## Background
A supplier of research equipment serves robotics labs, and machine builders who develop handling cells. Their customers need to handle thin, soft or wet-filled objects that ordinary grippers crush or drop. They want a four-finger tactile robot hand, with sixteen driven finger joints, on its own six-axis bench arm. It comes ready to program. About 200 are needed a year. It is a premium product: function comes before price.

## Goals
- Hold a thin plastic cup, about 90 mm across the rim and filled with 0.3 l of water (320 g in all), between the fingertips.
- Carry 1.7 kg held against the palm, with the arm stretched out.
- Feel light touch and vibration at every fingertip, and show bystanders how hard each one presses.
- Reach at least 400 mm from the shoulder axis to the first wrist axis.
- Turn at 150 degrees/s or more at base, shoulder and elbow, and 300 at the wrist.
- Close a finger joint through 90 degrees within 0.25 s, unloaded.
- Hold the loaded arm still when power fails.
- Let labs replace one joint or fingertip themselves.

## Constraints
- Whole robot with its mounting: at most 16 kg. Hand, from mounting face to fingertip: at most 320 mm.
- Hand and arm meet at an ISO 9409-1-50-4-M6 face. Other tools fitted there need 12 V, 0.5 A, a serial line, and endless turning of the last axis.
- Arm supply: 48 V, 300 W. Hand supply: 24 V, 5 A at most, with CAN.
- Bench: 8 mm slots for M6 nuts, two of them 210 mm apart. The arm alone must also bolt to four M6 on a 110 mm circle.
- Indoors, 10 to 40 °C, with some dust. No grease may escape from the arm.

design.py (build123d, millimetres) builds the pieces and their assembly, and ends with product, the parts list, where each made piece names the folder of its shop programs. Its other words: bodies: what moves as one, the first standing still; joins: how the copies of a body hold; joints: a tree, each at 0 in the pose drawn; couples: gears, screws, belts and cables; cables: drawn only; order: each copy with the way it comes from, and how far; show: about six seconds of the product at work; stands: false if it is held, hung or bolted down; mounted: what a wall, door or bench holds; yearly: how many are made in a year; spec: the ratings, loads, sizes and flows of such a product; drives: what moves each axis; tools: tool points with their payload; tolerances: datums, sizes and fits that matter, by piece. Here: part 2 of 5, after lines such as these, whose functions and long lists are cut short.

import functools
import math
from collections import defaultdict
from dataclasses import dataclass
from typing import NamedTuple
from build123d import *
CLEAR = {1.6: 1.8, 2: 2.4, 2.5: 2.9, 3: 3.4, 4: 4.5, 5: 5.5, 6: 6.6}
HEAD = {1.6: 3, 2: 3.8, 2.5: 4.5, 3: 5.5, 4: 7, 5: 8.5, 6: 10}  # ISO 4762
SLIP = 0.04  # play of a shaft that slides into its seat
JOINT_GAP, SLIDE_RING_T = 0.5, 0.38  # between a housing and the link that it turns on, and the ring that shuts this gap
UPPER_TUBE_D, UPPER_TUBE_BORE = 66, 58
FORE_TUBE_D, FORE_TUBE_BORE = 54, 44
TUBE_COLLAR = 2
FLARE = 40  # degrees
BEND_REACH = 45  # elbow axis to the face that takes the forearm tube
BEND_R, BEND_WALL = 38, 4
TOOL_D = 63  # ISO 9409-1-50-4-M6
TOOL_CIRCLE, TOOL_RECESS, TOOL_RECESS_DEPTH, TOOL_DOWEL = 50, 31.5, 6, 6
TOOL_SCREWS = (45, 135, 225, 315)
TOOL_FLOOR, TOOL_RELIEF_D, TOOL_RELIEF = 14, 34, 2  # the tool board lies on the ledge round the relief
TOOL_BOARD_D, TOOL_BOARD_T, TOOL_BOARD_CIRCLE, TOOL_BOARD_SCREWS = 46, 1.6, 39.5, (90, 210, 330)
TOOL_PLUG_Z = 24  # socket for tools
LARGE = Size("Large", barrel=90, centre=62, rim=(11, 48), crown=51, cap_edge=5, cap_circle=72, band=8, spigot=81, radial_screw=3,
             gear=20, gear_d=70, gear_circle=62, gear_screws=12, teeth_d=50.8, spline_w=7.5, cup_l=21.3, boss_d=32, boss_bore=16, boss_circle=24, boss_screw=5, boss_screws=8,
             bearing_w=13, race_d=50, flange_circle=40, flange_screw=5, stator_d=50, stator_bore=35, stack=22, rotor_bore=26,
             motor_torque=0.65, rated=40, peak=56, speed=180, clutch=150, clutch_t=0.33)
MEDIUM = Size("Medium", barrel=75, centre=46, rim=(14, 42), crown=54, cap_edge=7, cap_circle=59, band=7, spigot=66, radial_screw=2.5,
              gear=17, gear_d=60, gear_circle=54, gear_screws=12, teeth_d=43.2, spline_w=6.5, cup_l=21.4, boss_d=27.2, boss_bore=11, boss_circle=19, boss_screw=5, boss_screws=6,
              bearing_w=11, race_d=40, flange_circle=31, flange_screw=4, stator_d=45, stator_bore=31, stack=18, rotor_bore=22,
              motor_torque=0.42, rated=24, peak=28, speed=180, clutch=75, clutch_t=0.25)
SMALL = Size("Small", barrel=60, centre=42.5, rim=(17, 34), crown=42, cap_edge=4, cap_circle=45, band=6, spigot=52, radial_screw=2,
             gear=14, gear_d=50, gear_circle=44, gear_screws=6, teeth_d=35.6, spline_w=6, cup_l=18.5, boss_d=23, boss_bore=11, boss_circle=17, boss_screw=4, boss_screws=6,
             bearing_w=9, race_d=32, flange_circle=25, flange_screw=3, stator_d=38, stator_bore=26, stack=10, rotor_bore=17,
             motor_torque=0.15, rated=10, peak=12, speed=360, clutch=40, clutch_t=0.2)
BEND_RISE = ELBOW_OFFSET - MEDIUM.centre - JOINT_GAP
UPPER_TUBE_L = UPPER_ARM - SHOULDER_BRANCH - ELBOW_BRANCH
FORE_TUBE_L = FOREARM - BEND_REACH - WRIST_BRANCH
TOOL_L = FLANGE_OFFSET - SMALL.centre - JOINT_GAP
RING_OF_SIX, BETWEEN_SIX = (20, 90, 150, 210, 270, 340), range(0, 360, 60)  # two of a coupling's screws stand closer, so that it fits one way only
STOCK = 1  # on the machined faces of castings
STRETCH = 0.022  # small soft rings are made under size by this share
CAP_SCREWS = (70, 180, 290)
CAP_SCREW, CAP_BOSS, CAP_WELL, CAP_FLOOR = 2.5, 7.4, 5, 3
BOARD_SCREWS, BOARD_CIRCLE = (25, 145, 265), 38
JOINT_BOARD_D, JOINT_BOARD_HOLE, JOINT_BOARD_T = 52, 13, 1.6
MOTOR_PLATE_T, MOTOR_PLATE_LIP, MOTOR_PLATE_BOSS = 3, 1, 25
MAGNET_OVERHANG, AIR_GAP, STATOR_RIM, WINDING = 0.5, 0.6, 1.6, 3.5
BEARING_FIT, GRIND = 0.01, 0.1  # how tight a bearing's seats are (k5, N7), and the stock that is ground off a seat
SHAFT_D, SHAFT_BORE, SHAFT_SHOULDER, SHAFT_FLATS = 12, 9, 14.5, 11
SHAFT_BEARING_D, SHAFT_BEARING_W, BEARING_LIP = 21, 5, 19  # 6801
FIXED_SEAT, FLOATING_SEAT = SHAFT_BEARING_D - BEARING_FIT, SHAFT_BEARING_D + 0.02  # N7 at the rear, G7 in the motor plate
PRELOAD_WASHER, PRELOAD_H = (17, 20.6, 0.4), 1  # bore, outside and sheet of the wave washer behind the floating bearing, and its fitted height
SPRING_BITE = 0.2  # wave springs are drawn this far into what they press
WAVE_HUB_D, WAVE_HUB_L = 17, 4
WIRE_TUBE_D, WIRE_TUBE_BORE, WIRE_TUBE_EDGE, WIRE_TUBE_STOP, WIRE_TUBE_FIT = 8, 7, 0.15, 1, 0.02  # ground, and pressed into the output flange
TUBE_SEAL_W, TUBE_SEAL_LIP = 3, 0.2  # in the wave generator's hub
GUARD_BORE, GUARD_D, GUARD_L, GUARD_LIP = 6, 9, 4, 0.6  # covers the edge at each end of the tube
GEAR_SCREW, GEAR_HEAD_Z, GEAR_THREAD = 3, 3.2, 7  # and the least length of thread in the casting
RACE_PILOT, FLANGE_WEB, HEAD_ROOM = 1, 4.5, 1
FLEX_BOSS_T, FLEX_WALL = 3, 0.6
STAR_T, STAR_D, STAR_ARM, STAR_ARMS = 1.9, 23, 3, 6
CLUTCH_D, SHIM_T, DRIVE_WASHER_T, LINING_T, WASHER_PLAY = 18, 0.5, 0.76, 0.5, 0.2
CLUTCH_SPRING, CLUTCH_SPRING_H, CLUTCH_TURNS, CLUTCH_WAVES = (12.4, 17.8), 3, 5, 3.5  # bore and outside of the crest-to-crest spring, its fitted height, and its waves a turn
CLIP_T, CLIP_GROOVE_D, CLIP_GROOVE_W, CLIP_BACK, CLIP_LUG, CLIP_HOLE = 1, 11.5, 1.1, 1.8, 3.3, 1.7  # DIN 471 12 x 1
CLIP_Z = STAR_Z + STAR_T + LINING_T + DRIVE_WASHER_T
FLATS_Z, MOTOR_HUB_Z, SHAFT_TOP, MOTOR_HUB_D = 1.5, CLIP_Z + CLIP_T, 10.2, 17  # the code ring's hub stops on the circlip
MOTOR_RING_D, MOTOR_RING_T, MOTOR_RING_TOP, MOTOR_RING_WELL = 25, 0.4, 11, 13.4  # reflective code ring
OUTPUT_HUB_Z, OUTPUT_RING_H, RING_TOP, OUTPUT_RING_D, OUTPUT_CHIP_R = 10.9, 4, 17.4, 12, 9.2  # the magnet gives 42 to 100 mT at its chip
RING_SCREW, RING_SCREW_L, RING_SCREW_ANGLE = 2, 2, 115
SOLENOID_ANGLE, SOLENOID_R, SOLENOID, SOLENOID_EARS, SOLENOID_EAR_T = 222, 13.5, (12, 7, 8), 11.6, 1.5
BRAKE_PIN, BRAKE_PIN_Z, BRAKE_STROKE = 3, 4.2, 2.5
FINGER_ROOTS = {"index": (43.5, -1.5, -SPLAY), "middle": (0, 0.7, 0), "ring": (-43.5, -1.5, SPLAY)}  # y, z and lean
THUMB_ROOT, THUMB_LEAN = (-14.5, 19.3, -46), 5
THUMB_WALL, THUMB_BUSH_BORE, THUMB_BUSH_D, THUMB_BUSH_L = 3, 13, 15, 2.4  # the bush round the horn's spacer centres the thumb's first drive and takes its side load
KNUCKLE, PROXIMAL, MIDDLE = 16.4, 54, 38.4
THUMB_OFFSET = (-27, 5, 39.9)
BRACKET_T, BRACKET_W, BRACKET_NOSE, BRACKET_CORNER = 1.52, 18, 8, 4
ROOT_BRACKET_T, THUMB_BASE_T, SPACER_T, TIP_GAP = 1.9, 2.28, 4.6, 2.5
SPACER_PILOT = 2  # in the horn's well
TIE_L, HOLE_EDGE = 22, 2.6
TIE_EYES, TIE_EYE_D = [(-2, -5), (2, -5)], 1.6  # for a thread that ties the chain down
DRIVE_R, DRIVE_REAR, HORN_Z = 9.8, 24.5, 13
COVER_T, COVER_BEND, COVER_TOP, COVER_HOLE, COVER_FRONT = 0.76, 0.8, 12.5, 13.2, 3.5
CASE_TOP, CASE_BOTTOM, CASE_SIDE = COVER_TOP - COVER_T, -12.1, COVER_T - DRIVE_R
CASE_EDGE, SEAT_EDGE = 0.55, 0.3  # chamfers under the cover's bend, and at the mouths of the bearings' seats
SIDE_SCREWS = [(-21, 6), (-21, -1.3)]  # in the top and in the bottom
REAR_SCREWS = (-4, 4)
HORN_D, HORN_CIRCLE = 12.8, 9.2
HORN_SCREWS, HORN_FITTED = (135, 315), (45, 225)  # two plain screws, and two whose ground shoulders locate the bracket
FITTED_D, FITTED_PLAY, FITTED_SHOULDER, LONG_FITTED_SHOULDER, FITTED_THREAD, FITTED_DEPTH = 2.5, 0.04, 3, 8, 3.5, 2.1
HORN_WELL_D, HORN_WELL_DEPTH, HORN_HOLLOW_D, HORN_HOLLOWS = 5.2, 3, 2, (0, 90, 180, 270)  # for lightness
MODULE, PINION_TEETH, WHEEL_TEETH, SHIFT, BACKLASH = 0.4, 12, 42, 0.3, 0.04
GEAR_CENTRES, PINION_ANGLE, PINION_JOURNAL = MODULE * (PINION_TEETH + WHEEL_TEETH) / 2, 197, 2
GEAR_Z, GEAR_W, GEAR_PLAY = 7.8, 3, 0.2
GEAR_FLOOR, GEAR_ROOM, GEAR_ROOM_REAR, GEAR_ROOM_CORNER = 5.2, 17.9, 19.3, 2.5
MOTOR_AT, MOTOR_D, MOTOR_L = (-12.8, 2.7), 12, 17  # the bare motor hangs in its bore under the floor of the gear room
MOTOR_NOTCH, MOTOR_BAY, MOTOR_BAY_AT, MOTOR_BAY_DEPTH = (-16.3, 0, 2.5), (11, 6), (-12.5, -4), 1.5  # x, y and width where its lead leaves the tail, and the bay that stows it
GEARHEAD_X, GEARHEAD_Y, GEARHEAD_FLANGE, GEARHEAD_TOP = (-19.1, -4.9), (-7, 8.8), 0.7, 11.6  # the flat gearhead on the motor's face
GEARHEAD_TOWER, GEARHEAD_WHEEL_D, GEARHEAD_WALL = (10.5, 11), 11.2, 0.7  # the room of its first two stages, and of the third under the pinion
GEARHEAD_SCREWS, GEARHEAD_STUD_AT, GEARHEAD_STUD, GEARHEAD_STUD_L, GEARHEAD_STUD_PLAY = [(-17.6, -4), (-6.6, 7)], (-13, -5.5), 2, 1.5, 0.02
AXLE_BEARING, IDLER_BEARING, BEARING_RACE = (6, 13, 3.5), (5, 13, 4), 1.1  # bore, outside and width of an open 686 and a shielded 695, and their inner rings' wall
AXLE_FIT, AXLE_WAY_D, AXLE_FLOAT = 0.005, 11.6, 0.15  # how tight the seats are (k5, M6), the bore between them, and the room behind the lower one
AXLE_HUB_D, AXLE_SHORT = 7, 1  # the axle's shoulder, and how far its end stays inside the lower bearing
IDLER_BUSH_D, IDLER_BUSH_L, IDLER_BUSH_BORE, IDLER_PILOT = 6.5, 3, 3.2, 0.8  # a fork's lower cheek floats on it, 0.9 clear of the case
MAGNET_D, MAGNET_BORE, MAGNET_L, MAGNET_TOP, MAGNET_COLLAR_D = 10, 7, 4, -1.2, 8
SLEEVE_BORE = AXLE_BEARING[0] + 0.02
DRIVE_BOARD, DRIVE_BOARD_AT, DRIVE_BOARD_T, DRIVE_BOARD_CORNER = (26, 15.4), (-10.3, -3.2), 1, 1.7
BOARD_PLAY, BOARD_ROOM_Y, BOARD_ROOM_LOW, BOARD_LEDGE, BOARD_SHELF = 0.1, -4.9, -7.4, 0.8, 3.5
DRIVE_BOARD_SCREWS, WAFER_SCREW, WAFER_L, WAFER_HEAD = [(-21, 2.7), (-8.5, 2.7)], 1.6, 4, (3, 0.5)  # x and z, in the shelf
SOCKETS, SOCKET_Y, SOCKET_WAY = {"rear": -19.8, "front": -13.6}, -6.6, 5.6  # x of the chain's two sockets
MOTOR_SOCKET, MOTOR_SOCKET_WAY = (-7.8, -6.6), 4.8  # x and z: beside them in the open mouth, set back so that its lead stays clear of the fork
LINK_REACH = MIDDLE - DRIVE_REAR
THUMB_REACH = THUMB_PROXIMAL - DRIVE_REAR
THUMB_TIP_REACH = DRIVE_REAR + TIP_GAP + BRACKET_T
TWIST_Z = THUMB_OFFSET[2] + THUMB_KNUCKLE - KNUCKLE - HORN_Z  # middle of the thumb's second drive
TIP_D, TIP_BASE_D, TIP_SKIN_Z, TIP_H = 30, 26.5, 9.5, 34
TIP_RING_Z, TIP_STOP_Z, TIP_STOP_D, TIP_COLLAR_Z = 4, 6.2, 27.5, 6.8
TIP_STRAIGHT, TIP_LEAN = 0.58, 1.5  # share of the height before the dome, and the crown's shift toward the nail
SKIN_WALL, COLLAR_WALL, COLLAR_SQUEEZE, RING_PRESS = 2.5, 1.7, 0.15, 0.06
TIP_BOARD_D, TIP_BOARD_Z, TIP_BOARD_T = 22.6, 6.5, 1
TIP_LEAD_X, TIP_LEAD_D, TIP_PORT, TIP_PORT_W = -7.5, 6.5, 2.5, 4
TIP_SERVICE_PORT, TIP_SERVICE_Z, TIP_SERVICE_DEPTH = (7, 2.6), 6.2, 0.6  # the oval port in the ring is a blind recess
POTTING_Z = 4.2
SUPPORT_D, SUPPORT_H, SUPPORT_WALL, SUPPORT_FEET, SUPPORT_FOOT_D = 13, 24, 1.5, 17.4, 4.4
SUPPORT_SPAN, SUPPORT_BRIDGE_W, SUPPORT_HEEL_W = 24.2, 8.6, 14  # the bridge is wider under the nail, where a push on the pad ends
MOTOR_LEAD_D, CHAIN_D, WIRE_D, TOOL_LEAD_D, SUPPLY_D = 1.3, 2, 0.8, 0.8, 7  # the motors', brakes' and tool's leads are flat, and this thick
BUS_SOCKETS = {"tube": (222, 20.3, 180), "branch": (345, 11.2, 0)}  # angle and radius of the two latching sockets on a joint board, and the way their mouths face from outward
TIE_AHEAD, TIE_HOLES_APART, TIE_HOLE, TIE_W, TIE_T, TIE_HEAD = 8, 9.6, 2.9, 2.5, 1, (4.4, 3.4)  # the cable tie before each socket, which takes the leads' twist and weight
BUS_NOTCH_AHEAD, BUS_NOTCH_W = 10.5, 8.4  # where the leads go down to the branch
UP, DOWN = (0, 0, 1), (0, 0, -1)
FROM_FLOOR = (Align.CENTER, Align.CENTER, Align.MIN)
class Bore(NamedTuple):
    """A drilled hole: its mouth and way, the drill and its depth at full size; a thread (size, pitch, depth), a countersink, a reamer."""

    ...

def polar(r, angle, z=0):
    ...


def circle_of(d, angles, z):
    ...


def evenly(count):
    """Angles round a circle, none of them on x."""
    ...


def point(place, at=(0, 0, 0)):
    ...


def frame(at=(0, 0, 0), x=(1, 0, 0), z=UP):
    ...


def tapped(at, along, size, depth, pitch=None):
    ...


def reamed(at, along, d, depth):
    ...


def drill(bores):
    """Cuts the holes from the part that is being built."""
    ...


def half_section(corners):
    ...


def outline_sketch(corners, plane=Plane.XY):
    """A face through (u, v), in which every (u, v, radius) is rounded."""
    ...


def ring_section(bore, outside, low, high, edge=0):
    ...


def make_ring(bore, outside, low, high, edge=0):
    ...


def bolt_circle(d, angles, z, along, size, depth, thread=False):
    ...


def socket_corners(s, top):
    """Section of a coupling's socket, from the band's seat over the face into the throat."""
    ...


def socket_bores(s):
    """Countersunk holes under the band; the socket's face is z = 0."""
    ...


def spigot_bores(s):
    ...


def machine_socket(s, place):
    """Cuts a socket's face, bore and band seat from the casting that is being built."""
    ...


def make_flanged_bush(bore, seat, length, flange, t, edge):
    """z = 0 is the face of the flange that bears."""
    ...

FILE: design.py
def make_tube_guard():
    return make_flanged_bush(GUARD_BORE, WIRE_TUBE_BORE + 0.2, GUARD_L, GUARD_D, GUARD_LIP, 0.5)


def race_threads(s):
    low = -JOINT_GAP - RACE_PILOT
    return ([(s.flange_screw, polar(s.flange_circle / 2, a, low), polar(s.flange_circle / 2, a, s.bearing_w)) for a in BETWEEN_SIX]
            + [(s.boss_screw, polar(s.boss_circle / 2, a, s.cup_z), polar(s.boss_circle / 2, a, low)) for a in evenly(s.boss_screws)])


def make_output_bearing_inner(s):
    r, mid, bore, low = s.race_d / 2, (GEAR_HEAD_Z + s.bearing_w) / 2, s.boss_bore / 2 - 1, -JOINT_GAP - RACE_PILOT
    with BuildPart() as ring:  # the row of rollers is drawn as a ridge
        revolve(half_section([(bore, low), (r, low, 0.3), (r, mid - 2), (r + 2, mid), (r, mid + 2), (r, s.bearing_w), (s.boss_d / 2, s.bearing_w), (s.boss_d / 2, s.cup_z),
                              (s.boss_bore / 2 - 0.01, s.cup_z), (s.boss_bore / 2 - 0.01, s.cup_z + 2), (bore, s.cup_z + 2)]), Axis.Z)
        for size, mouth, _ in race_threads(s):
            with Locations(mouth):
                Cylinder(size / 2, 3 * s.bearing_w, mode=Mode.SUBTRACT)
    return ring.part


def make_output_bearing_outer(s):
    r, mid, out = s.race_d / 2 + 0.05, (GEAR_HEAD_Z + s.bearing_w) / 2, (s.gear_d - SLIP / 2) / 2
    neck = s.gear_circle / 2 - HEAD[GEAR_SCREW] / 2 - 0.4
    with BuildPart() as ring:
        revolve(half_section([(r, 0), (neck, 0), (neck, GEAR_HEAD_Z), (out, GEAR_HEAD_Z), (out, s.bearing_w, 0.4), (r, s.bearing_w), (r, mid + 2), (r + 2, mid), (r, mid - 2)]), Axis.Z)
        drill(gear_screw_bores(s, GEAR_HEAD_Z, s.bearing_w))
    return ring.part


def gear_screw_bores(s, low, high):
    return bolt_circle(s.gear_circle, evenly(s.gear_screws), low, UP, GEAR_SCREW, high - low)


def gear_screw_length(s):
    return 5 * math.ceil((s.seat_z - GEAR_HEAD_Z + GEAR_THREAD) / 5)


def sleeve_section(s):
    return ring_section(s.teeth_d + 2.4, s.gear_d - 0.2, s.bearing_w, s.spline_z, 0.3)


def make_sleeve(s):
    with BuildPart() as sleeve:
        revolve(half_section(sleeve_section(s)), Axis.Z)
        drill(gear_screw_bores(s, s.bearing_w, s.spline_z))
    return sleeve.part


def make_circular_spline(s):
    with BuildPart() as spline:  # the fine teeth are drawn as smooth faces
        revolve(half_section(ring_section(s.teeth_d + 0.1, s.gear_d - SLIP / 2, s.spline_z, s.plate_z, 0.4)), Axis.Z)
        drill(gear_screw_bores(s, s.spline_z, s.plate_z))
    return spline.part


def make_flexspline(s):
    r, t, low, boss = s.teeth_d / 2 - 0.1, FLEX_WALL, s.cup_z, s.boss_d / 2
    with BuildPart() as cup:
        revolve(half_section([(s.boss_bore / 2, low), (boss, low), (boss, low + 0.2), (r - 0.2, low + 0.2, 1.5), (r - 0.2, s.spline_z - 0.5), (r, s.spline_z), (r, s.plate_z - 0.3),
                              (r - t, s.plate_z - 0.3), (r - t, low + t, 1.3), (boss, low + t), (boss, low + FLEX_BOSS_T), (s.boss_bore / 2, low + FLEX_BOSS_T)]), Axis.Z)
        drill(bolt_circle(s.boss_circle, evenly(s.boss_screws), low, UP, s.boss_screw, FLEX_BOSS_T))
    return cup.part


def hub_bore(s):
    return tapped((WAVE_HUB_D / 2, 0, s.spline_z - WAVE_HUB_L / 2), (-1, 0, 0), 2.5, (WAVE_HUB_D - SHAFT_D) / 2 + 0.5)


def make_wave_generator(s):
    r, top, balls = s.teeth_d / 2 - 0.15 - FLEX_WALL, s.plate_z - 0.5, 0.41 * s.teeth_d
    low = s.spline_z - WAVE_HUB_L - TUBE_SEAL_W - 0.5
    with BuildPart() as plug:  # the groove is where its thin bearing's balls run
        revolve(half_section([(SHAFT_D / 2, low, 0.4), (WAVE_HUB_D / 2, low), (WAVE_HUB_D / 2, s.spline_z), (r, s.spline_z, 0.3), (r, top),
                              (balls + 1, top), (balls + 1, top - 2), (balls - 1, top - 2), (balls - 1, top), (SHAFT_SHOULDER / 2, top), (SHAFT_SHOULDER / 2, s.front_z), (SHAFT_D / 2, s.front_z)]), Axis.Z)
        drill([hub_bore(s)])
    return plug.part


def motor_plate_section(s):
    top, floor, r = s.front_z + SHAFT_BEARING_W, s.plate_z + MOTOR_PLATE_LIP, (s.gear_d - SLIP) / 2
    return [(PRELOAD_WASHER[0] / 2, s.plate_z), (r, s.plate_z, 0.3), (r, s.seat_z, 0.5), (MOTOR_PLATE_BOSS / 2, s.seat_z), (MOTOR_PLATE_BOSS / 2, top, 0.3),
            (FLOATING_SEAT / 2, top, 0.3), (FLOATING_SEAT / 2, floor), (PRELOAD_WASHER[0] / 2, floor)]


def make_motor_plate(s):
    with BuildPart() as plate:
        revolve(half_section(motor_plate_section(s)), Axis.Z)
        drill(gear_screw_bores(s, s.plate_z, s.seat_z))
    return plate.part


def rotor_shaft_section(s, stock=0):
    low, top, front = s.spline_z - WAVE_HUB_L, s.deck_z + SHAFT_TOP, s.front_z + SHAFT_BEARING_W
    seat, rotor, collar, shoulder = (SHAFT_D + BEARING_FIT) / 2 + stock, (s.rotor_bore - SLIP) / 2, s.rotor_bore / 2 + 1, SHAFT_SHOULDER / 2
    rotor_top, rear, end = s.stack_z + s.stack + MAGNET_OVERHANG, s.rear_z + SHAFT_BEARING_W, (SHAFT_D - SLIP) / 2 + stock
    return [(SHAFT_BORE / 2, low, 0.3), (seat, low, 0.3), (seat, front), (shoulder, front), (shoulder, front + 0.5), (collar, front + 0.5), (collar, s.rotor_z), (rotor, s.rotor_z),
            (rotor, rotor_top, 0.3), (shoulder, rotor_top), (shoulder, s.rear_z), (seat, s.rear_z), (seat, rear), (end, rear + 0.3), (end, top, 0.3), (SHAFT_BORE / 2, top, 0.3)]


def clip_groove(s):
    top = s.deck_z + CLIP_Z + CLIP_T
    return top - CLIP_GROOVE_W, top


def across_flats(d, flats):
    """A round with two flats, which face along x."""
    with BuildSketch() as section:
        Circle(d / 2)
        Rectangle(flats, d + 1, mode=Mode.INTERSECT)
    return section.sketch


def make_rotor_shaft(s):
    with BuildPart() as shaft:
        revolve(half_section(rotor_shaft_section(s)), Axis.Z)
        revolve(half_section(ring_section(CLIP_GROOVE_D, CLUTCH_D, *clip_groove(s))), Axis.Z, mode=Mode.SUBTRACT)
        with BuildSketch(Plane.XY.offset(s.deck_z + FLATS_Z)):
            Circle(CLUTCH_D / 2)
            Rectangle(SHAFT_FLATS, 2 * CLUTCH_D, mode=Mode.SUBTRACT)
        extrude(amount=SHAFT_TOP, mode=Mode.SUBTRACT)
    return shaft.part


def make_stator(s):
    low, high, bore = s.stack_z, s.stack_z + s.stack, s.stator_bore / 2
    inner, outer = bore + 1.3, s.stator_d / 2 - STATOR_RIM
    with BuildPart() as stator:
        revolve(half_section([(bore, low), (inner, low), (inner, low - WINDING, 1), (outer, low - WINDING, 1), (outer, low), (s.stator_d / 2, low), (s.stator_d / 2, high),
                              (outer, high), (outer, high + WINDING, 1), (inner, high + WINDING, 1), (inner, high), (bore, high)]), Axis.Z)
    return stator.part


def make_rotor(s):
    return make_ring(s.rotor_bore, s.stator_bore - 2 * AIR_GAP, s.rotor_z, s.stack_z + s.stack + MAGNET_OVERHANG)


# The star turns with the rotor by friction alone: a spring clamps it between two linings, on washers that the shaft's flats drive.
# At a friction of 0.35 it slips at 0.8, 0.4 and 0.21 N m, which is 80, 40 and 21 N m at the joints and at most 80 N on the brake pin.
# The springs are squeezed by 2.4 to 2.9, so a stack that is 0.45 short, by scatter or wear, still holds 65, 33 and 18 N m: more than each joint's peak.
def star_outline():
    with BuildSketch() as star:
        Circle(CLUTCH_D / 2)
        with PolarLocations(STAR_D / 2 - STAR_ARM, STAR_ARMS):
            RectangleRounded(2 * STAR_ARM, STAR_ARM, 0.8)
        fillet([v for v in star.vertices() if abs(math.hypot(v.X, v.Y) - CLUTCH_D / 2) < 0.01], 0.8)
    return star.sketch


def make_brake_star():
    with BuildPart() as star:
        extrude(star_outline(), amount=STAR_T)
        Hole(SHAFT_D / 2)
    return star.part


def drive_washer_outline():
    with BuildSketch() as washer:
        Circle(CLUTCH_D / 2)
        add(across_flats(SHAFT_D + WASHER_PLAY, SHAFT_FLATS + WASHER_PLAY), mode=Mode.SUBTRACT)
    return washer.sketch


def make_drive_washer():
    with BuildPart() as washer:
        extrude(drive_washer_outline(), amount=DRIVE_WASHER_T)
    return washer.part


def make_brake_lining():
    return make_ring(SHAFT_D + WASHER_PLAY, CLUTCH_D, 0, LINING_T)


def make_shim_ring():  # DIN 988
    return make_ring(SHAFT_D + 0.06, CLUTCH_D, 0, SHIM_T)


def make_brake_spring(s):
    """One waved strip, coiled so that each turn's troughs stand on the crests of the turn below."""
    crests, apart, steps = round(2 * CLUTCH_WAVES), 0.02, 4
    pitch = (CLUTCH_SPRING_H + SPRING_BITE + apart) / CLUTCH_TURNS
    peaks = [pitch * (k // crests) + k % 2 * (pitch - s.clutch_t - apart) for k in range(crests * CLUTCH_TURNS)]
    heights = [low + (high - low) * math.sin(math.pi / 2 * n / steps) ** 2 for low, high in zip(peaks, peaks[1:]) for n in range(steps)] + peaks[-1:]
    rims = [Edge.make_spline([polar(d / 2, 360 * k / crests / steps, z) for k, z in enumerate(heights)]) for d in CLUTCH_SPRING]
    with BuildPart() as spring:
        extrude(Face.make_surface_from_curves(*rims), amount=s.clutch_t, dir=UP)
    return spring.part


def brake_spring_free(s):
    """Its free height, by the spring makers' rule for crest-to-crest springs."""
    (bore, outside), modulus, factor = CLUTCH_SPRING, 200000, 3.88
    rate = modulus * (outside - bore) / 2 * s.clutch_t ** 3 * CLUTCH_WAVES ** 4 / (factor * ((bore + outside) / 2) ** 3 * CLUTCH_TURNS) * outside / bore
    return CLUTCH_SPRING_H + s.clutch / rate


def make_brake_solenoid():
    length, width, height = SOLENOID
    with BuildPart() as solenoid:
        Box(length, width, height, align=FROM_FLOOR)
        with BuildSketch():
            SlotCenterToCenter(SOLENOID_EARS, 4, rotation=90)
            with GridLocations(1, SOLENOID_EARS, 1, 2):
                Circle(CLEAR[2] / 2, mode=Mode.SUBTRACT)
        extrude(amount=SOLENOID_EAR_T)
        with BuildSketch(Plane.YZ.offset(-length / 2)):
            with Locations((0, BRAKE_PIN_Z)):
                Circle(BRAKE_PIN / 2 + 0.02)
        extrude(amount=length - 3, mode=Mode.SUBTRACT)
    return solenoid.part


def make_brake_pin():
    """Drawn pulled back, as under power; when that fails, at any speed, its spring throws it between the star's arms."""
    with BuildPart() as pin:
        with BuildSketch(Plane.YZ.offset(-SOLENOID[0] / 2 - 1.5)):
            with Locations((0, BRAKE_PIN_Z)):
                Circle(BRAKE_PIN / 2)
        extrude(amount=SOLENOID[0] - 1.5)
    return pin.part


MOTOR_RING_BORE = tapped((MOTOR_HUB_D / 2, 0, (MOTOR_HUB_Z + SHAFT_TOP) / 2), (-1, 0, 0), RING_SCREW, (MOTOR_HUB_D - SHAFT_D) / 2 + 0.5)
OUTPUT_RING_BORE = tapped((OUTPUT_RING_D / 2, 0, (OUTPUT_HUB_Z + RING_TOP - OUTPUT_RING_H) / 2), (-1, 0, 0), RING_SCREW, (OUTPUT_RING_D - WIRE_TUBE_D) / 2 + 0.5)


def make_motor_ring():
    """Read by light, so that the output's magnet is the only one near the board. The tube's bush lies in its well."""
    bore, well, hub, r, under = SHAFT_D / 2, MOTOR_RING_WELL / 2, MOTOR_HUB_D / 2, MOTOR_RING_D / 2, MOTOR_RING_TOP - MOTOR_RING_T
    with BuildPart() as ring:
        revolve(half_section([(bore, MOTOR_HUB_Z), (hub, MOTOR_HUB_Z), (hub, under), (r, under), (r, MOTOR_RING_TOP), (well, MOTOR_RING_TOP), (well, SHAFT_TOP), (bore, SHAFT_TOP)]), Axis.Z)
        drill([MOTOR_RING_BORE])
    return ring.part


def make_output_ring():
    """The magnet stands through the board, level with its chip, on a hub that keeps it off the steel shaft."""
    with BuildPart() as ring:
        revolve(half_section(ring_section(WIRE_TUBE_D + SLIP, OUTPUT_RING_D, OUTPUT_HUB_Z, RING_TOP)), Axis.Z)
        drill([OUTPUT_RING_BORE])
    return ring.part


def bus_socket(side):
    """The middle of a socket on the joint board; x points out of its mouth."""
    angle, r, facing = BUS_SOCKETS[side]
    return Rot(0, 0, angle) * Pos(r, 0, 0) * Rot(0, 0, facing)


def bus_tie(side):
    return bus_socket(side) * Pos(TIE_AHEAD, 0, 0)


def bus_tie_holes(side):
    return [point(bus_tie(side), (0, y * TIE_HOLES_APART / 2, 0)) for y in (-1, 1)]


def joint_board_outline():
    """Notched for the cap's three bosses, and for the leads to the branch."""
    notch = CAP_BOSS + 1.2
    with BuildSketch() as board:
        Circle(JOINT_BOARD_D / 2)
        with Locations([Rot(0, 0, a) * Pos(SMALL.cap_circle / 2 + notch / 2, 0) for a in CAP_SCREWS]):
            SlotCenterToCenter(notch, notch, mode=Mode.SUBTRACT)
        with Locations(bus_socket("branch") * Pos(BUS_NOTCH_AHEAD, 0)):
            RectangleRounded(2 * BUS_NOTCH_W, BUS_NOTCH_W, 2.5, align=(Align.MIN, Align.CENTER), mode=Mode.SUBTRACT)
        Circle(JOINT_BOARD_HOLE / 2, mode=Mode.SUBTRACT)
    return board.sketch


def make_joint_board():
    with BuildPart() as board:
        extrude(joint_board_outline(), amount=JOINT_BOARD_T)
        with Locations(circle_of(BOARD_CIRCLE, BOARD_SCREWS, 0)):
            Hole(1.35)
        with Locations([at for side in BUS_SOCKETS for at in bus_tie_holes(side)]):
            Hole(TIE_HOLE / 2)
    return board.part


# ================================================================ arm: tubes, bend and tool flange
def tube_section(low, high, length, d, bore):
    """A tube that flares to a collar and a spigot at each end; z = 0 is the lower collar's face."""
    corners = []
    for s, z, inward in ((low, 0, 1), (high, length, -1)):
        spigot, end, flare = (s.spigot - SLIP) / 2, z - inward * (s.plug - 0.5), (s.r - 0.3 - d / 2) / math.tan(math.radians(FLARE))
        side = [(bore / 2, end, 0.5), (spigot, end, 0.6), (spigot, z), (s.r - 0.3, z), (s.r - 0.3, z + inward * TUBE_COLLAR), (d / 2, z + inward * (TUBE_COLLAR + flare))]
        corners += side[::inward]
    return corners


def tube_bores(low, high, length, twist):
    return spigot_bores(low) + [bore.moved(Pos(0, 0, length) * Rot(180, 0, twist)) for bore in spigot_bores(high)]


UPPER_TUBE = (LARGE, MEDIUM, UPPER_TUBE_L, UPPER_TUBE_D, UPPER_TUBE_BORE, 0)
FORE_TUBE = (MEDIUM, SMALL, FORE_TUBE_L, FORE_TUBE_D, FORE_TUBE_BORE, 180)


def make_tube(low, high, length, d, bore, twist):
    with BuildPart() as tube:
        revolve(half_section(tube_section(low, high, length, d, bore)), Axis.Z)
        drill(tube_bores(low, high, length, twist))
    return tube.part


BEND_SOCKETS = (Pos(0, 0, BEND_RISE), Pos(BEND_REACH, 0, 0) * Rot(0, 90, 0))


def bend_body(r):
    """A quarter turn from the elbow's axis (z) into the forearm's (x), with machining stock on both ends."""
    with BuildPart() as body:
        with BuildSketch(Plane.XY.offset(BEND_R)):
            Circle(r)
        revolve(axis=Axis((BEND_R, 0, BEND_R), (0, -1, 0)), revolution_arc=90)
        with BuildSketch(Plane.XY.offset(BEND_R)):
            Circle(r)
        extrude(amount=BEND_RISE + STOCK - BEND_R)
        with BuildSketch(Plane.YZ.offset(BEND_R)):
            Circle(r)
        extrude(amount=BEND_REACH + STOCK - BEND_R)
    return body.part


def bend_cores():
    """What can be drawn out of the bend through each of its mouths."""
    cores = []
    for socket in BEND_SOCKETS:
        with BuildPart() as core:
            add(bend_body(MEDIUM.r - BEND_WALL))
            with Locations(socket):
                Cylinder(MEDIUM.throat - 0.5 * len(cores), 4 * BEND_R + 20, mode=Mode.INTERSECT)
        cores.append(core.part)
    return cores


def make_forearm_bend():
    with BuildPart() as bend:
        add(bend_body(MEDIUM.r - 0.3))
        for core in bend_cores():
            add(core, mode=Mode.SUBTRACT)
        for socket in BEND_SOCKETS:
            machine_socket(MEDIUM, socket)
    return bend.part


def tool_flange_section():
    """The socket's face is z = 0, the tool's face z = -TOOL_L."""
    s, r, ledge, relief = SMALL, TOOL_D / 2, TOOL_FLOOR - TOOL_L, TOOL_RELIEF_D / 2
    return [(0, TOOL_RECESS_DEPTH - TOOL_L), (TOOL_RECESS / 2, TOOL_RECESS_DEPTH - TOOL_L), (TOOL_RECESS / 2, -TOOL_L, 0.5), (r, -TOOL_L, 1), (r, -s.band, 2),
            *socket_corners(s, 0), (s.throat, ledge), (relief, ledge), (relief, ledge - TOOL_RELIEF), (0, ledge - TOOL_RELIEF)]


def tool_flange_bores():
    face = bolt_circle(TOOL_CIRCLE, TOOL_SCREWS, -TOOL_L, UP, 6, 10.2, thread=True) + [Bore(polar(TOOL_CIRCLE / 2, 0, -TOOL_L), UP, TOOL_DOWEL - 0.2, 6.5, ream=TOOL_DOWEL)]
    board = bolt_circle(TOOL_BOARD_CIRCLE, TOOL_BOARD_SCREWS, TOOL_FLOOR - TOOL_L, DOWN, 2.5, 5.2, thread=True)
    return face + board + socket_bores(SMALL) + [tapped((TOOL_D / 2, 0, -TOOL_PLUG_Z), (-1, 0, 0), 10, 9.5, pitch=0.75)]


def make_tool_flange():
    with BuildPart() as flange:
        revolve(half_section(tool_flange_section()), Axis.Z)
        drill(tool_flange_bores())
    return flange.part


def tool_board_outline():
    with BuildSketch() as board:
        Circle(TOOL_BOARD_D / 2)
    return board.sketch


def make_tool_board():
    with BuildPart() as board:
        extrude(tool_board_outline(), amount=TOOL_BOARD_T)
        with Locations(circle_of(TOOL_BOARD_CIRCLE, TOOL_BOARD_SCREWS, 0)):
            Hole(1.35)
    return board.part


# ================================================================ hand: the finger drive
BOARD_BACK_Y = CASE_SIDE + BOARD_PLAY + WAFER_HEAD[1]
BOARD_FACE_Y = BOARD_BACK_Y + DRIVE_BOARD_T
BOARD_PLACE = frame((DRIVE_BOARD_AT[0], BOARD_BACK_Y, DRIVE_BOARD_AT[1]), z=(0, 1, 0))


def on_drive_board(x, z):
    return x - DRIVE_BOARD_AT[0], DRIVE_BOARD_AT[1] - z


def drive_outline(side):
    """Seen along the output axis, as far as y = side."""
    with BuildSketch() as outline:
        Circle(DRIVE_R)
        Rectangle(DRIVE_REAR, 2 * DRIVE_R, align=(Align.MAX, Align.CENTER))
        with Locations((0, side)):
            Rectangle(4 * DRIVE_REAR, DRIVE_R, align=(Align.CENTER, Align.MAX), mode=Mode.SUBTRACT)
    return outline.sketch


def gear_room():
    """Room for the wheel and the gearhead; on the board's side the cover shuts it."""
    r, out = GEAR_ROOM / 2, -DRIVE_R - 4
    with BuildSketch(Plane.XY.offset(GEAR_FLOOR)) as room:
        Circle(r)
        add(outline_sketch([(0, r), (-GEAR_ROOM_REAR, r, GEAR_ROOM_CORNER), (-GEAR_ROOM_REAR, out), (COVER_FRONT, out), (COVER_FRONT, 0), (0, 0)]))
    return room.sketch


def board_seat():
    length, width = DRIVE_BOARD
    with BuildSketch(Plane.XZ.offset(-BOARD_FACE_Y)) as seat:
        with Locations(DRIVE_BOARD_AT):
            RectangleRounded(length + 2 * BOARD_PLAY, width + 2 * BOARD_PLAY, DRIVE_BOARD_CORNER)
    return seat.sketch


def board_room():
    """Room for the board's parts between the bearings' seats, and the mouth in the bottom through which all three sockets are plugged."""
    (length, width), (x, z) = DRIVE_BOARD, DRIVE_BOARD_AT
    left, mouth, right, out = SOCKETS["rear"] - SOCKET_WAY / 2, MOTOR_SOCKET[0] + MOTOR_SOCKET_WAY / 2, x + length / 2 - BOARD_LEDGE, CASE_BOTTOM - 4
    high, r = z + width / 2 - BOARD_SHELF, DRIVE_BOARD_CORNER
    corners = [(left, out), (mouth, out), (mouth, BOARD_ROOM_LOW), (right, BOARD_ROOM_LOW, r), (right, high, r), (left, high, r)]
    return outline_sketch(corners, Plane.XZ.offset(-BOARD_ROOM_Y))


def motor_bay():
    with BuildSketch(Plane.XY.offset(CASE_BOTTOM)) as bay:
        with Locations(MOTOR_BAY_AT):
            RectangleRounded(*MOTOR_BAY, DRIVE_BOARD_CORNER)
    return bay.sketch


def board_side_bores():
    return [tapped((u, BOARD_FACE_Y, v), (0, 1, 0), WAFER_SCREW, WAFER_L - DRIVE_BOARD_T + 0.6) for u, v in DRIVE_BOARD_SCREWS]


def gearhead_bores():
    stud = reamed((*GEARHEAD_STUD_AT, GEAR_FLOOR), DOWN, GEARHEAD_STUD, GEARHEAD_STUD_L + 0.7)
    return [stud] + [tapped((x, y, GEAR_FLOOR), DOWN, WAFER_SCREW, WAFER_L - GEARHEAD_FLANGE + 0.6) for x, y in GEARHEAD_SCREWS]


def side_bores(z, along):
    return [tapped((x, y, z), along, 2, 5.2) for x, y in SIDE_SCREWS]


def rear_bores():
    return [tapped((-DRIVE_REAR, 0, z), (1, 0, 0), 2, 4.6) for z in REAR_SCREWS]


# The upper bearing is pressed onto its shoulder and locates the axle. The lower one slides in its seat, so the idler screw clamps
# both inner rings and the magnet's sleeve against the axle's hub, and none of its force passes the balls.
UPPER_RING_Z, LOWER_RING_Z = GEAR_FLOOR - AXLE_BEARING[2], CASE_BOTTOM + IDLER_BEARING[2]
UPPER_SEAT, LOWER_SEAT = (AXLE_BEARING[1] - AXLE_FIT, UPPER_RING_Z), (IDLER_BEARING[1] + 0.015, LOWER_RING_Z + AXLE_FLOAT)  # diameter and shoulder


def make_drive_case():
    (upper, upper_z), (lower, lower_z), way_r, motor = UPPER_SEAT, LOWER_SEAT, AXLE_WAY_D / 2, (MOTOR_D + SLIP) / 2
    with BuildPart() as case:
        extrude(Pos(0, 0, CASE_BOTTOM) * drive_outline(CASE_SIDE), amount=CASE_TOP - CASE_BOTTOM)
        chamfer(case.edges().filter_by(Axis.X).group_by(Axis.Z)[-1].sort_by(Axis.Y)[0], CASE_EDGE)
        extrude(gear_room(), amount=HORN_Z, mode=Mode.SUBTRACT)
        revolve(half_section([(0, CASE_BOTTOM), (lower / 2 + SEAT_EDGE, CASE_BOTTOM), (lower / 2, CASE_BOTTOM + SEAT_EDGE), (lower / 2, lower_z), (way_r, lower_z), (way_r, upper_z),
                              (upper / 2, upper_z), (upper / 2, GEAR_FLOOR - SEAT_EDGE), (upper / 2 + SEAT_EDGE, GEAR_FLOOR), (0, GEAR_FLOOR)]), Axis.Z, mode=Mode.SUBTRACT)
        with Locations((*MOTOR_AT, GEAR_FLOOR)):
            Hole(motor, GEAR_FLOOR - CASE_BOTTOM + 1)
        extrude(motor_bay(), amount=MOTOR_BAY_DEPTH, mode=Mode.SUBTRACT)
        extrude(board_seat(), amount=DRIVE_R, dir=(0, -1, 0), mode=Mode.SUBTRACT)
        extrude(board_room(), amount=DRIVE_R, dir=(0, -1, 0), mode=Mode.SUBTRACT)
        drill(side_bores(CASE_TOP, DOWN) + side_bores(CASE_BOTTOM, UP) + rear_bores() + gearhead_bores() + board_side_bores())
    return case.part

def cover_top():
    """The cover's flat top, up to its bend."""
    with BuildSketch() as top:
        add(drive_outline(CASE_SIDE + COVER_BEND))
        Circle(COVER_HOLE / 2, mode=Mode.SUBTRACT)
        with Locations(SIDE_SCREWS):
            Circle(CLEAR[2] / 2, mode=Mode.SUBTRACT)
    return top.sketch


def bend_sketch(centre, radius, t, quarter, plane):
    """Section of a right-angle bend; quarter is the pair of signs of the side that it bulges to."""
    with BuildSketch(plane) as section:
        with Locations(centre):
            Circle(radius + t)
            Circle(radius, mode=Mode.SUBTRACT)
            Rectangle(radius + t, radius + t, align=tuple(Align.MIN if sign > 0 else Align.MAX for sign in quarter), mode=Mode.INTERSECT)
    return section.sketch


def make_drive_cover():
    rear, knee = Plane.YZ.offset(-DRIVE_REAR), CASE_TOP - COVER_BEND
    with BuildPart() as cover:
        extrude(Pos(0, 0, CASE_TOP) * cover_top(), amount=COVER_T)
        extrude(bend_sketch((CASE_SIDE + COVER_BEND, knee), COVER_BEND, COVER_T, (-1, 1), rear), amount=DRIVE_REAR + COVER_FRONT)
        with BuildSketch(rear):
            with Locations((CASE_SIDE, knee)):
                Rectangle(COVER_T, knee - CASE_BOTTOM, align=(Align.MAX, Align.MAX))
        extrude(amount=DRIVE_REAR + COVER_FRONT)
    return cover.part


def tip_radius(teeth, shift):
    return MODULE * (teeth / 2 + 1 + shift)


def gear_outline(teeth, shift):
    """Involute teeth of 20 degrees; the first lies on x."""
    pitch, pressure = MODULE * teeth / 2, math.radians(20)
    base, tip, root = pitch * math.cos(pressure), tip_radius(teeth, shift), pitch - MODULE * (1.25 - shift)
    thickness = MODULE * (math.pi / 2 + 2 * shift * math.tan(pressure)) - BACKLASH

    def half(r):
        roll = math.acos(min(1, base / r))
        return math.degrees(thickness / (2 * pitch) + math.tan(pressure) - pressure - math.tan(roll) + roll)

    flank, step = (root, (root + tip) / 2, tip), 360 / teeth
    with BuildSketch() as gear:
        with BuildLine():
            for a in (k * step for k in range(teeth)):
                ThreePointArc(*[polar(r, a - half(r)) for r in flank])
                RadiusArc(polar(tip, a - half(tip)), polar(tip, a + half(tip)), -tip)
                ThreePointArc(*[polar(r, a + half(r)) for r in flank[::-1]])
                RadiusArc(polar(root, a + half(root)), polar(root, a + step - half(root)), -root)
        make_face()
    return gear.sketch


def axle_rounds():
    """Diameter, foot and top of the axle's ground lengths: the lower bearing's seat, the sleeve's, and the upper bearing's."""
    step, relief = LOWER_RING_Z + 0.2, UPPER_RING_Z - 0.3
    return [(IDLER_BEARING[0] + AXLE_FIT, CASE_BOTTOM + AXLE_SHORT, step), (AXLE_BEARING[0] - SLIP, step, relief), (AXLE_BEARING[0] + AXLE_FIT, relief, GEAR_FLOOR)]


def wheel_section(rim, stock=0):
    """Horn, the gear's disc out to a radius, hub and through shaft in one. With stock for grinding, the axle has its nominal sizes."""
    (_, end, _), top = axle_rounds()[0], GEAR_Z + GEAR_W
    axle = list(dict.fromkeys(((round(size) if stock else size) / 2 + stock, z) for size, *ends in axle_rounds() for z in ends))
    axle[0], axle[2] = (*axle[0], 0.3), (*axle[2], 0.2)
    return [(0, end), *axle, (AXLE_HUB_D / 2, GEAR_FLOOR), (AXLE_HUB_D / 2, GEAR_Z), (rim, GEAR_Z), (rim, top), (HORN_D / 2, top), (HORN_D / 2, HORN_Z, 0.3), (0, HORN_Z)]


def horn_bores():
    fitted = [reamed(at, DOWN, FITTED_D, FITTED_DEPTH) for at in circle_of(HORN_CIRCLE, HORN_FITTED, HORN_Z)]
    hollows = [Bore(at, DOWN, HORN_HOLLOW_D, HORN_Z - GEAR_Z) for at in circle_of(HORN_CIRCLE, HORN_HOLLOWS, HORN_Z)]
    return fitted + bolt_circle(HORN_CIRCLE, HORN_SCREWS + HORN_FITTED, HORN_Z, DOWN, 2, HORN_Z - GEAR_Z + 0.8, thread=True) + hollows


def idler_bore():
    """Drilled on through the axle, into the horn's well."""
    end = CASE_BOTTOM + AXLE_SHORT
    return tapped((0, 0, end), UP, 3, 6)._replace(depth=HORN_Z - HORN_WELL_DEPTH - end)


def make_output_wheel():
    with BuildPart() as wheel:
        revolve(half_section(wheel_section(HORN_D / 2 + 0.5)), Axis.Z)
        extrude(Pos(0, 0, GEAR_Z) * gear_outline(WHEEL_TEETH, -SHIFT), amount=GEAR_W)
        drill([Bore((0, 0, HORN_Z), DOWN, HORN_WELL_D, HORN_WELL_DEPTH)])
        drill(horn_bores() + [idler_bore()])
    return wheel.part


PINION_AT = polar(GEAR_CENTRES, PINION_ANGLE)[:2]


def make_gear_motor():
    """Built to order, as in a bus servo: the motor's shaft rises into a flat head, whose three spur stages lie side by side and drive the pinion.
    The motor's bore and a stud locate it. The stages are drawn as the head's outside"""
    (rear, front), (near, far), (x, y, notch) = GEARHEAD_X, GEARHEAD_Y, MOTOR_NOTCH
    deck, under, tail, pinion = GEAR_FLOOR + GEARHEAD_FLANGE, GEAR_Z - GEAR_PLAY, GEAR_FLOOR - MOTOR_L, tip_radius(PINION_TEETH, SHIFT) + GEAR_PLAY
    with BuildPart() as motor:
        with BuildSketch(Plane.XY.offset(GEAR_FLOOR)):
            add(outline_sketch([(rear, near, 1.5), (front, near, 1.5), (front, far, 1.5), (rear, far, GEAR_ROOM_CORNER)]))
            Circle(AXLE_BEARING[1] / 2 + GEAR_PLAY, mode=Mode.SUBTRACT)
            with Locations(GEARHEAD_SCREWS):
                Circle(CLEAR[WAFER_SCREW] / 2, mode=Mode.SUBTRACT)
        extrude(amount=GEARHEAD_FLANGE)
        with Locations((*PINION_AT, deck)):
            Cylinder(GEARHEAD_WHEEL_D / 2, under - deck, align=FROM_FLOOR)
        with BuildSketch(Plane.XY.offset(deck)):
            with Locations((rear, far)):
                RectangleRounded(*GEARHEAD_TOWER, GEAR_ROOM_CORNER, align=(Align.MIN, Align.MAX))
            with Locations(PINION_AT):
                Circle(pinion + GEARHEAD_WALL)
        extrude(amount=GEARHEAD_TOP - deck)
        with Locations((0, 0, under)):
            Cylinder(tip_radius(WHEEL_TEETH, -SHIFT) + GEAR_PLAY, HORN_Z, align=FROM_FLOOR, mode=Mode.SUBTRACT)
        with Locations((*PINION_AT, under)):
            Cylinder(pinion, GEAR_W + 1.5 * GEAR_PLAY, align=FROM_FLOOR, mode=Mode.SUBTRACT)
        with Locations((*PINION_AT, deck)):
            Cylinder((PINION_JOURNAL + SLIP) / 2, HORN_Z, align=FROM_FLOOR, mode=Mode.SUBTRACT)
        for at, d, low in ((MOTOR_AT, MOTOR_D, tail), (GEARHEAD_STUD_AT, GEARHEAD_STUD - GEARHEAD_STUD_PLAY, GEAR_FLOOR - GEARHEAD_STUD_L)):
            with Locations(at):
                add(Solid.revolve(half_section([(0, low), (d / 2, low, 0.3), (d / 2, GEAR_FLOOR), (0, GEAR_FLOOR)]).face(), 360, Axis.Z))
        with Locations((x, y, tail)):
            Box(notch, MOTOR_D / 2, MOTOR_BAY_DEPTH, align=(Align.CENTER, Align.MAX, Align.MIN), mode=Mode.SUBTRACT)
    return motor.part


def make_gear_motor_shaft():
    """The head's hardened output pinion, which runs in a bush on either side."""
    low = GEAR_FLOOR + GEARHEAD_FLANGE
    with BuildPart() as shaft:
        with Locations((0, 0, low)):
            Cylinder(PINION_JOURNAL / 2, GEARHEAD_TOP - low, align=FROM_FLOOR)
        extrude(Pos(0, 0, GEAR_Z) * gear_outline(PINION_TEETH, SHIFT), amount=GEAR_W)
    return shaft.part


def make_small_bearing_inner(bore, outside, width):
    return make_ring(bore, bore + 2 * BEARING_RACE, 0, width)


def make_small_bearing_outer(bore, outside, width):
    r, inner, ring = outside / 2, bore / 2 + BEARING_RACE + 0.05, outside / 2 - BEARING_RACE
    with BuildPart() as outer:
        revolve(half_section([(inner, 0.3), (ring, 0.3), (ring, 0), (r, 0, 0.15), (r, width, 0.15), (ring, width), (ring, width - 0.3), (inner, width - 0.3)]), Axis.Z)
    return outer.part


def magnet_sleeve_section():
    """It keeps the bearings' inner rings apart, and its collar sets the magnet's height."""
    bore, seat, collar = SLEEVE_BORE / 2, (MAGNET_BORE - SLIP) / 2, MAGNET_COLLAR_D / 2
    return [(bore, LOWER_RING_Z), (seat, LOWER_RING_Z, 0.1), (seat, MAGNET_TOP), (collar, MAGNET_TOP), (collar, UPPER_RING_Z), (bore, UPPER_RING_Z)]


def make_magnet_sleeve():
    with BuildPart() as sleeve:
        revolve(half_section(magnet_sleeve_section()), Axis.Z)
    return sleeve.part


def make_ring_magnet():
    return make_ring(MAGNET_BORE, MAGNET_D, MAGNET_TOP - MAGNET_L, MAGNET_TOP)


def idler_bush_section():
    """Its pilot centres it in the lower bearing."""
    bore, r, pilot = IDLER_BUSH_BORE / 2, (IDLER_BUSH_D - SLIP) / 2, (IDLER_BEARING[0] - SLIP) / 2
    low, high = CASE_BOTTOM - IDLER_BUSH_L, CASE_BOTTOM + IDLER_PILOT
    return [(bore, low), (r, low), (r, CASE_BOTTOM, 0.3), (pilot, CASE_BOTTOM), (pilot, high, 0.2), (bore, high)]


def make_idler_bush():
    with BuildPart() as bush:
        revolve(half_section(idler_bush_section()), Axis.Z)
    return bush.part


def drive_board_outline():
    with BuildSketch() as board:
        RectangleRounded(*DRIVE_BOARD, DRIVE_BOARD_CORNER)
    return board.sketch


def make_drive_board():
    with BuildPart() as board:
        extrude(drive_board_outline(), amount=DRIVE_BOARD_T)
        with Locations([on_drive_board(*at) for at in DRIVE_BOARD_SCREWS]):
            Hole(CLEAR[WAFER_SCREW] / 2)
    return board.part


# ================================================================ hand: brackets
# A fork is screwed to the horn by one cheek, where two fitted screws centre and clock it. Its other cheek floats, so the bending's scatter loads nothing.
HORN_HOLES = [(*polar(HORN_CIRCLE / 2, a)[:2], CLEAR[2]) for a in HORN_SCREWS] + [(*polar(HORN_CIRCLE / 2, a)[:2], FITTED_D) for a in HORN_FITTED]
WEB_HORN_HOLES = [(-y, z, d) for y, z, d in HORN_HOLES]  # a root bracket's web faces its horn, so the reamed pair lies on the other diagonal
IDLER_HOLES = [(0, 0, IDLER_BUSH_D)]
REAR_HOLES = [(0, z, CLEAR[2]) for z in REAR_SCREWS]
REAMED = (FITTED_D, IDLER_BUSH_D)  # these holes are reamed in a jig after bending


def sheet_bore(at, along, d, t):
    return reamed(at, along, d, t + 0.8) if d in REAMED else Bore(at, along, d, t)


class Fork(NamedTuple):
    """A strip bent to a U: two cheeks square to z, and a web toward +x. Holes are (x, y, d) in the cheeks and (y, z, d) in the web."""

    reach: float
    nose: float
    low: float
    high: float
    edges: tuple
    corner: float
    upper: list
    lower: list
    web: list
    t: float = BRACKET_T


def bracket(reach, web, t=BRACKET_T):
    return Fork(reach, -BRACKET_NOSE, -HORN_Z, HORN_Z, (-BRACKET_W / 2, BRACKET_W / 2), BRACKET_CORNER, HORN_HOLES, IDLER_HOLES, web, t)


LINK_BRACKET, ROOT_BRACKET, THUMB_BRACKET = bracket(LINK_REACH, REAR_HOLES), bracket(KNUCKLE, WEB_HORN_HOLES, ROOT_BRACKET_T), bracket(THUMB_REACH, REAR_HOLES)
STRAP_HOLES, STRAP_FITTED = ([(-x, -y, d) for x, y in SIDE_SCREWS] for d in (CLEAR[2], FITTED_D))  # its lower cheek floats on the shoulders of two fitted screws
TIP_STRAP = Fork(THUMB_TIP_REACH, STRAP_HOLES[0][0] - 4, -HORN_Z, COVER_TOP, (STRAP_HOLES[0][1] - HOLE_EDGE, STRAP_HOLES[1][1] + HOLE_EDGE), 2, STRAP_HOLES, STRAP_FITTED, REAR_HOLES)


def fork_bores(f):
    return ([sheet_bore((x, y, f.high + f.t), DOWN, d, f.t) for x, y, d in f.upper] + [sheet_bore((x, y, f.low - f.t), UP, d, f.t) for x, y, d in f.lower]
            + [sheet_bore((f.reach, y, z), (-1, 0, 0), d, f.t) for y, z, d in f.web])


def make_fork(f):
    t, (near, far) = f.t, f.edges
    section = [(f.nose, f.low - t), (f.reach, f.low - t, 2 * t), (f.reach, f.high + t, 2 * t), (f.nose, f.high + t),
               (f.nose, f.high), (f.reach - t, f.high, t), (f.reach - t, f.low, t), (f.nose, f.low)]
    with BuildPart() as fork:
        extrude(outline_sketch(section, Plane.XZ.offset(-near)), amount=far - near, dir=(0, 1, 0))
        fillet(fork.edges().filter_by(Axis.Z).group_by(Axis.X)[0], f.corner)
        drill(fork_bores(f))
    return fork.part


TIE_HOLES = [(side * (PROXIMAL / 2 + x), side * y) for side in (1, -1) for x, y in SIDE_SCREWS]


def tie_outline():
    """Joins two drives back to back; its notches leave their sockets free."""
    x, y, notch = TIE_L / 2, BRACKET_W / 2, HOLE_EDGE - SIDE_SCREWS[1][1]
    half = [(notch, -y, 1), (notch, -notch, 1), (x, -notch, 1), (x, y, 2)]
    with BuildSketch() as plate:
        add(outline_sketch(half + [(-u, -v, r) for u, v, r in half]))
        with Locations(TIE_HOLES):
            Circle(CLEAR[2] / 2, mode=Mode.SUBTRACT)
        with Locations(TIE_EYES):
            Circle(TIE_EYE_D / 2, mode=Mode.SUBTRACT)
    return plate.sketch


def make_tie_plate():
    with BuildPart() as plate:
        extrude(tie_outline(), amount=BRACKET_T)
    return plate.part


def horn_hole_bores(t):
    """The horn's four holes through a plate that lies on z = 0."""
    return [sheet_bore((x, y, t), DOWN, d, t) for x, y, d in HORN_HOLES]


def spacer_section():
    pilot, r = (HORN_WELL_D - SLIP) / 2, THUMB_BUSH_BORE / 2 - SLIP
    return [(0, -SPACER_PILOT), (pilot, -SPACER_PILOT, 0.3), (pilot, 0), (r, 0, 0.2), (r, SPACER_T), (0, SPACER_T)]


def make_horn_spacer():
    with BuildPart() as spacer:
        revolve(half_section(spacer_section()), Axis.Z)
        drill(horn_hole_bores(SPACER_T))
    return spacer.part


def make_thumb_bush():
    return make_ring(THUMB_BUSH_BORE, THUMB_BUSH_D, -THUMB_BUSH_L, 0, 0.2)


# The thumb base lies on the spacer at z = 0; y points out along the thumb, and its upright takes the rear of the second drive.
THUMB_KNEE = THUMB_OFFSET[1] + DRIVE_REAR - THUMB_BASE_T
THUMB_UPRIGHT = -THUMB_OFFSET[0] - SPACER_T


def thumb_base_foot():
    near, far, r = TWIST_Z - BRACKET_W / 2, TWIST_Z + BRACKET_W / 2, BRACKET_NOSE
    with BuildSketch() as foot:
        add(outline_sketch([(r, -r, r - 1), (r, r + 2, 10), (-THUMB_KNEE + 2 * r, far, 10), (-THUMB_KNEE, far), (-THUMB_KNEE, near), (-THUMB_KNEE + r, near, 4), (-r, 0, 6), (-r, -r, r - 3)]))
        with Locations(circle_of(HORN_CIRCLE, HORN_SCREWS, 0)):
            Circle(CLEAR[2] / 2, mode=Mode.SUBTRACT)
    return foot.sketch


def make_thumb_base():
    t, near = THUMB_BASE_T, TWIST_Z - BRACKET_W / 2
    with BuildPart() as base:
        extrude(thumb_base_foot(), amount=t, dir=UP)
        extrude(bend_sketch((-THUMB_KNEE, 2 * t), t, t, (-1, -1), Plane.XZ.offset(-near)), amount=BRACKET_W, dir=(0, 1, 0))
        top = THUMB_UPRIGHT + BRACKET_NOSE
        upright = [(near, 2 * t), (near + BRACKET_W, 2 * t), (near + BRACKET_W, top, BRACKET_CORNER), (near, top, BRACKET_CORNER)]
        extrude(outline_sketch(upright, Plane.YZ.offset(-THUMB_KNEE - t)), amount=t, dir=(-1, 0, 0))
        drill(Bore((-THUMB_KNEE - t, TWIST_Z + y, THUMB_UPRIGHT), (-1, 0, 0), CLEAR[2], t) for y in REAR_SCREWS)
        drill(bore for bore in horn_hole_bores(t) if bore.ream)
    return base.part


# ================================================================ hand: fingertip
NECK_D = TIP_D - 2 * SKIN_WALL
SUPPORT_SCREWS = [(0, side * SUPPORT_FEET / 2) for side in (-1, 1)]
SUPPORT_Z = TIP_BOARD_Z + TIP_BOARD_T
SUPPORT_LIFT = TIP_SKIN_Z - SUPPORT_Z


def tip_base_section():
    r, stop, neck, recess = (TIP_BASE_D + RING_PRESS) / 2, TIP_STOP_D / 2, NECK_D / 2, TIP_BOARD_D / 2 + 0.1
    return [(0, 0), (r, 0, 0.5), (r, TIP_STOP_Z), (stop, TIP_STOP_Z), (stop, TIP_COLLAR_Z), (neck, TIP_COLLAR_Z), (neck, TIP_SKIN_Z, 0.3), (recess, TIP_SKIN_Z), (recess, TIP_BOARD_Z), (0, TIP_BOARD_Z)]


def tip_base_bores():
    return [tapped((0, y, 0), UP, 2, 4.2) for y in REAR_SCREWS] + [Bore((TIP_LEAD_X, 0, 0), UP, TIP_LEAD_D, TIP_BOARD_Z)]


def support_bores():
    return [tapped((x, y, TIP_BOARD_Z), DOWN, 1.6, 4.1) for x, y in SUPPORT_SCREWS]


def tip_port():
    """The groove in which the lead leaves over the bracket."""
    with BuildSketch(Plane.XY.offset(TIP_PORT)) as port:
        with Locations((TIP_LEAD_X - TIP_D / 4, 0)):
            SlotCenterToCenter(TIP_D / 2, TIP_PORT_W)
    return port.sketch


def make_tip_base():
    with BuildPart() as base:
        revolve(half_section(tip_base_section()), Axis.Z)
        drill(tip_base_bores() + support_bores())
        extrude(tip_port(), amount=-TIP_PORT, mode=Mode.SUBTRACT)
    return base.part


def tip_ring_section():
    grip = NECK_D / 2 + COLLAR_WALL - COLLAR_SQUEEZE
    return [(TIP_BASE_D / 2, TIP_RING_Z), (TIP_D / 2, TIP_RING_Z, 0.5), (TIP_D / 2, TIP_SKIN_Z), (grip, TIP_SKIN_Z, 0.4), (grip, TIP_STOP_Z), (TIP_BASE_D / 2, TIP_STOP_Z)]


def tip_service_port():
    with BuildSketch(Plane.XZ.offset(TIP_D / 2 - TIP_SERVICE_DEPTH)) as port:
        with Locations((0, TIP_SERVICE_Z)):
            SlotOverall(*TIP_SERVICE_PORT)
    return port.sketch


def make_tip_ring():
    with BuildPart() as ring:
        revolve(half_section(tip_ring_section()), Axis.Z)
        extrude(tip_service_port(), amount=TIP_D, mode=Mode.SUBTRACT)
    return ring.part


def tip_dome(wall=0):
    """The skin's outside, or with wall its air chamber: a slight cone, then a dome whose crown lies toward the nail."""
    straight, rise = TIP_STRAIGHT * TIP_H, (1 - TIP_STRAIGHT) * TIP_H - wall
    r = TIP_D / 2 - wall
    waist = r - 0.3
    sections = [(straight * k / 4, r - 0.3 * k / 4, 0) for k in range(4)]
    sections += [(straight + rise * math.sin(a), waist * math.cos(a), TIP_LEAN * (1 - math.cos(a))) for a in map(math.radians, (0, 18, 36, 53, 69, 84))]
    with BuildPart() as dome:
        for z, radius, lean in sections:
            with BuildSketch(Plane((-lean, 0, TIP_SKIN_Z + z))):
                Circle(radius)
        loft()
    return dome.part


def make_tip_skin():
    with BuildPart() as skin:
        add(tip_dome())
        add(tip_dome(SKIN_WALL), mode=Mode.SUBTRACT)
        revolve(half_section(ring_section((1 - STRETCH) * NECK_D, NECK_D + 2 * COLLAR_WALL, TIP_COLLAR_Z, TIP_SKIN_Z)), Axis.Z)
    return skin.part


def thimble(r, top):
    """Half section of a drafted thimble that stands on the support's rim."""
    crown = r - 0.4
    return outline_sketch([(0, SUPPORT_LIFT), (r, SUPPORT_LIFT), (crown, top, crown - 1), (0, top)], Plane.XZ)


def make_tip_support():
    """A clear thimble that spreads the light and stops the skin. Two feet hold it down; its bridge rests on the base's rim, and the air passes beside it."""
    with BuildPart() as support:
        revolve(thimble(SUPPORT_D / 2, SUPPORT_H), Axis.Z)
        with BuildSketch(Plane.XY.offset(SUPPORT_LIFT)):
            Rectangle(TIP_D, SUPPORT_BRIDGE_W)
            Rectangle(TIP_D / 2, SUPPORT_HEEL_W, align=(Align.MAX, Align.CENTER))
            Circle(SUPPORT_SPAN / 2, mode=Mode.INTERSECT)
            SlotCenterToCenter(SUPPORT_FEET, SUPPORT_FOOT_D, rotation=90)
        extrude(amount=SUPPORT_WALL)
        with BuildSketch():
            with Locations(SUPPORT_SCREWS):
                Circle(SUPPORT_FOOT_D / 2)
        extrude(amount=SUPPORT_LIFT)
        revolve(thimble(SUPPORT_D / 2 - SUPPORT_WALL, SUPPORT_H - SUPPORT_WALL), Axis.Z, mode=Mode.SUBTRACT)
        with Locations(SUPPORT_SCREWS):
            Hole(CLEAR[1.6] / 2)
    return support.part


def make_tip_potting():
    """Poured round the lead under the board: it seals the air chamber, and takes the lead's pull."""
    return make_ring(CHAIN_D, TIP_LEAD_D, POTTING_Z, TIP_BOARD_Z)


def tip_board_outline():
    with BuildSketch() as board:
        Circle(TIP_BOARD_D / 2)
    return board.sketch


def make_tip_board():
    with BuildPart() as board:
        extrude(tip_board_outline(), amount=TIP_BOARD_T)
        with Locations(SUPPORT_SCREWS):
            Hole(CLEAR[1.6] / 2)
    return board.part


# ================================================================ hand: palm and wrist
ROOT_DRIVES = {name: Pos(0, y, z) * Rot(lean, 0, 0) * Pos(0, 0, -HORN_Z) for name, (y, z, lean) in FINGER_ROOTS.items()}
THUMB_AXES = Pos(THUMB_ROOT) * Rot(0, 0, -90) * Rot(0, -90 - THUMB_LEAN, 0)
THUMB_HORN = frame(x=(0, -1, 0), z=(-1, 0, 0))
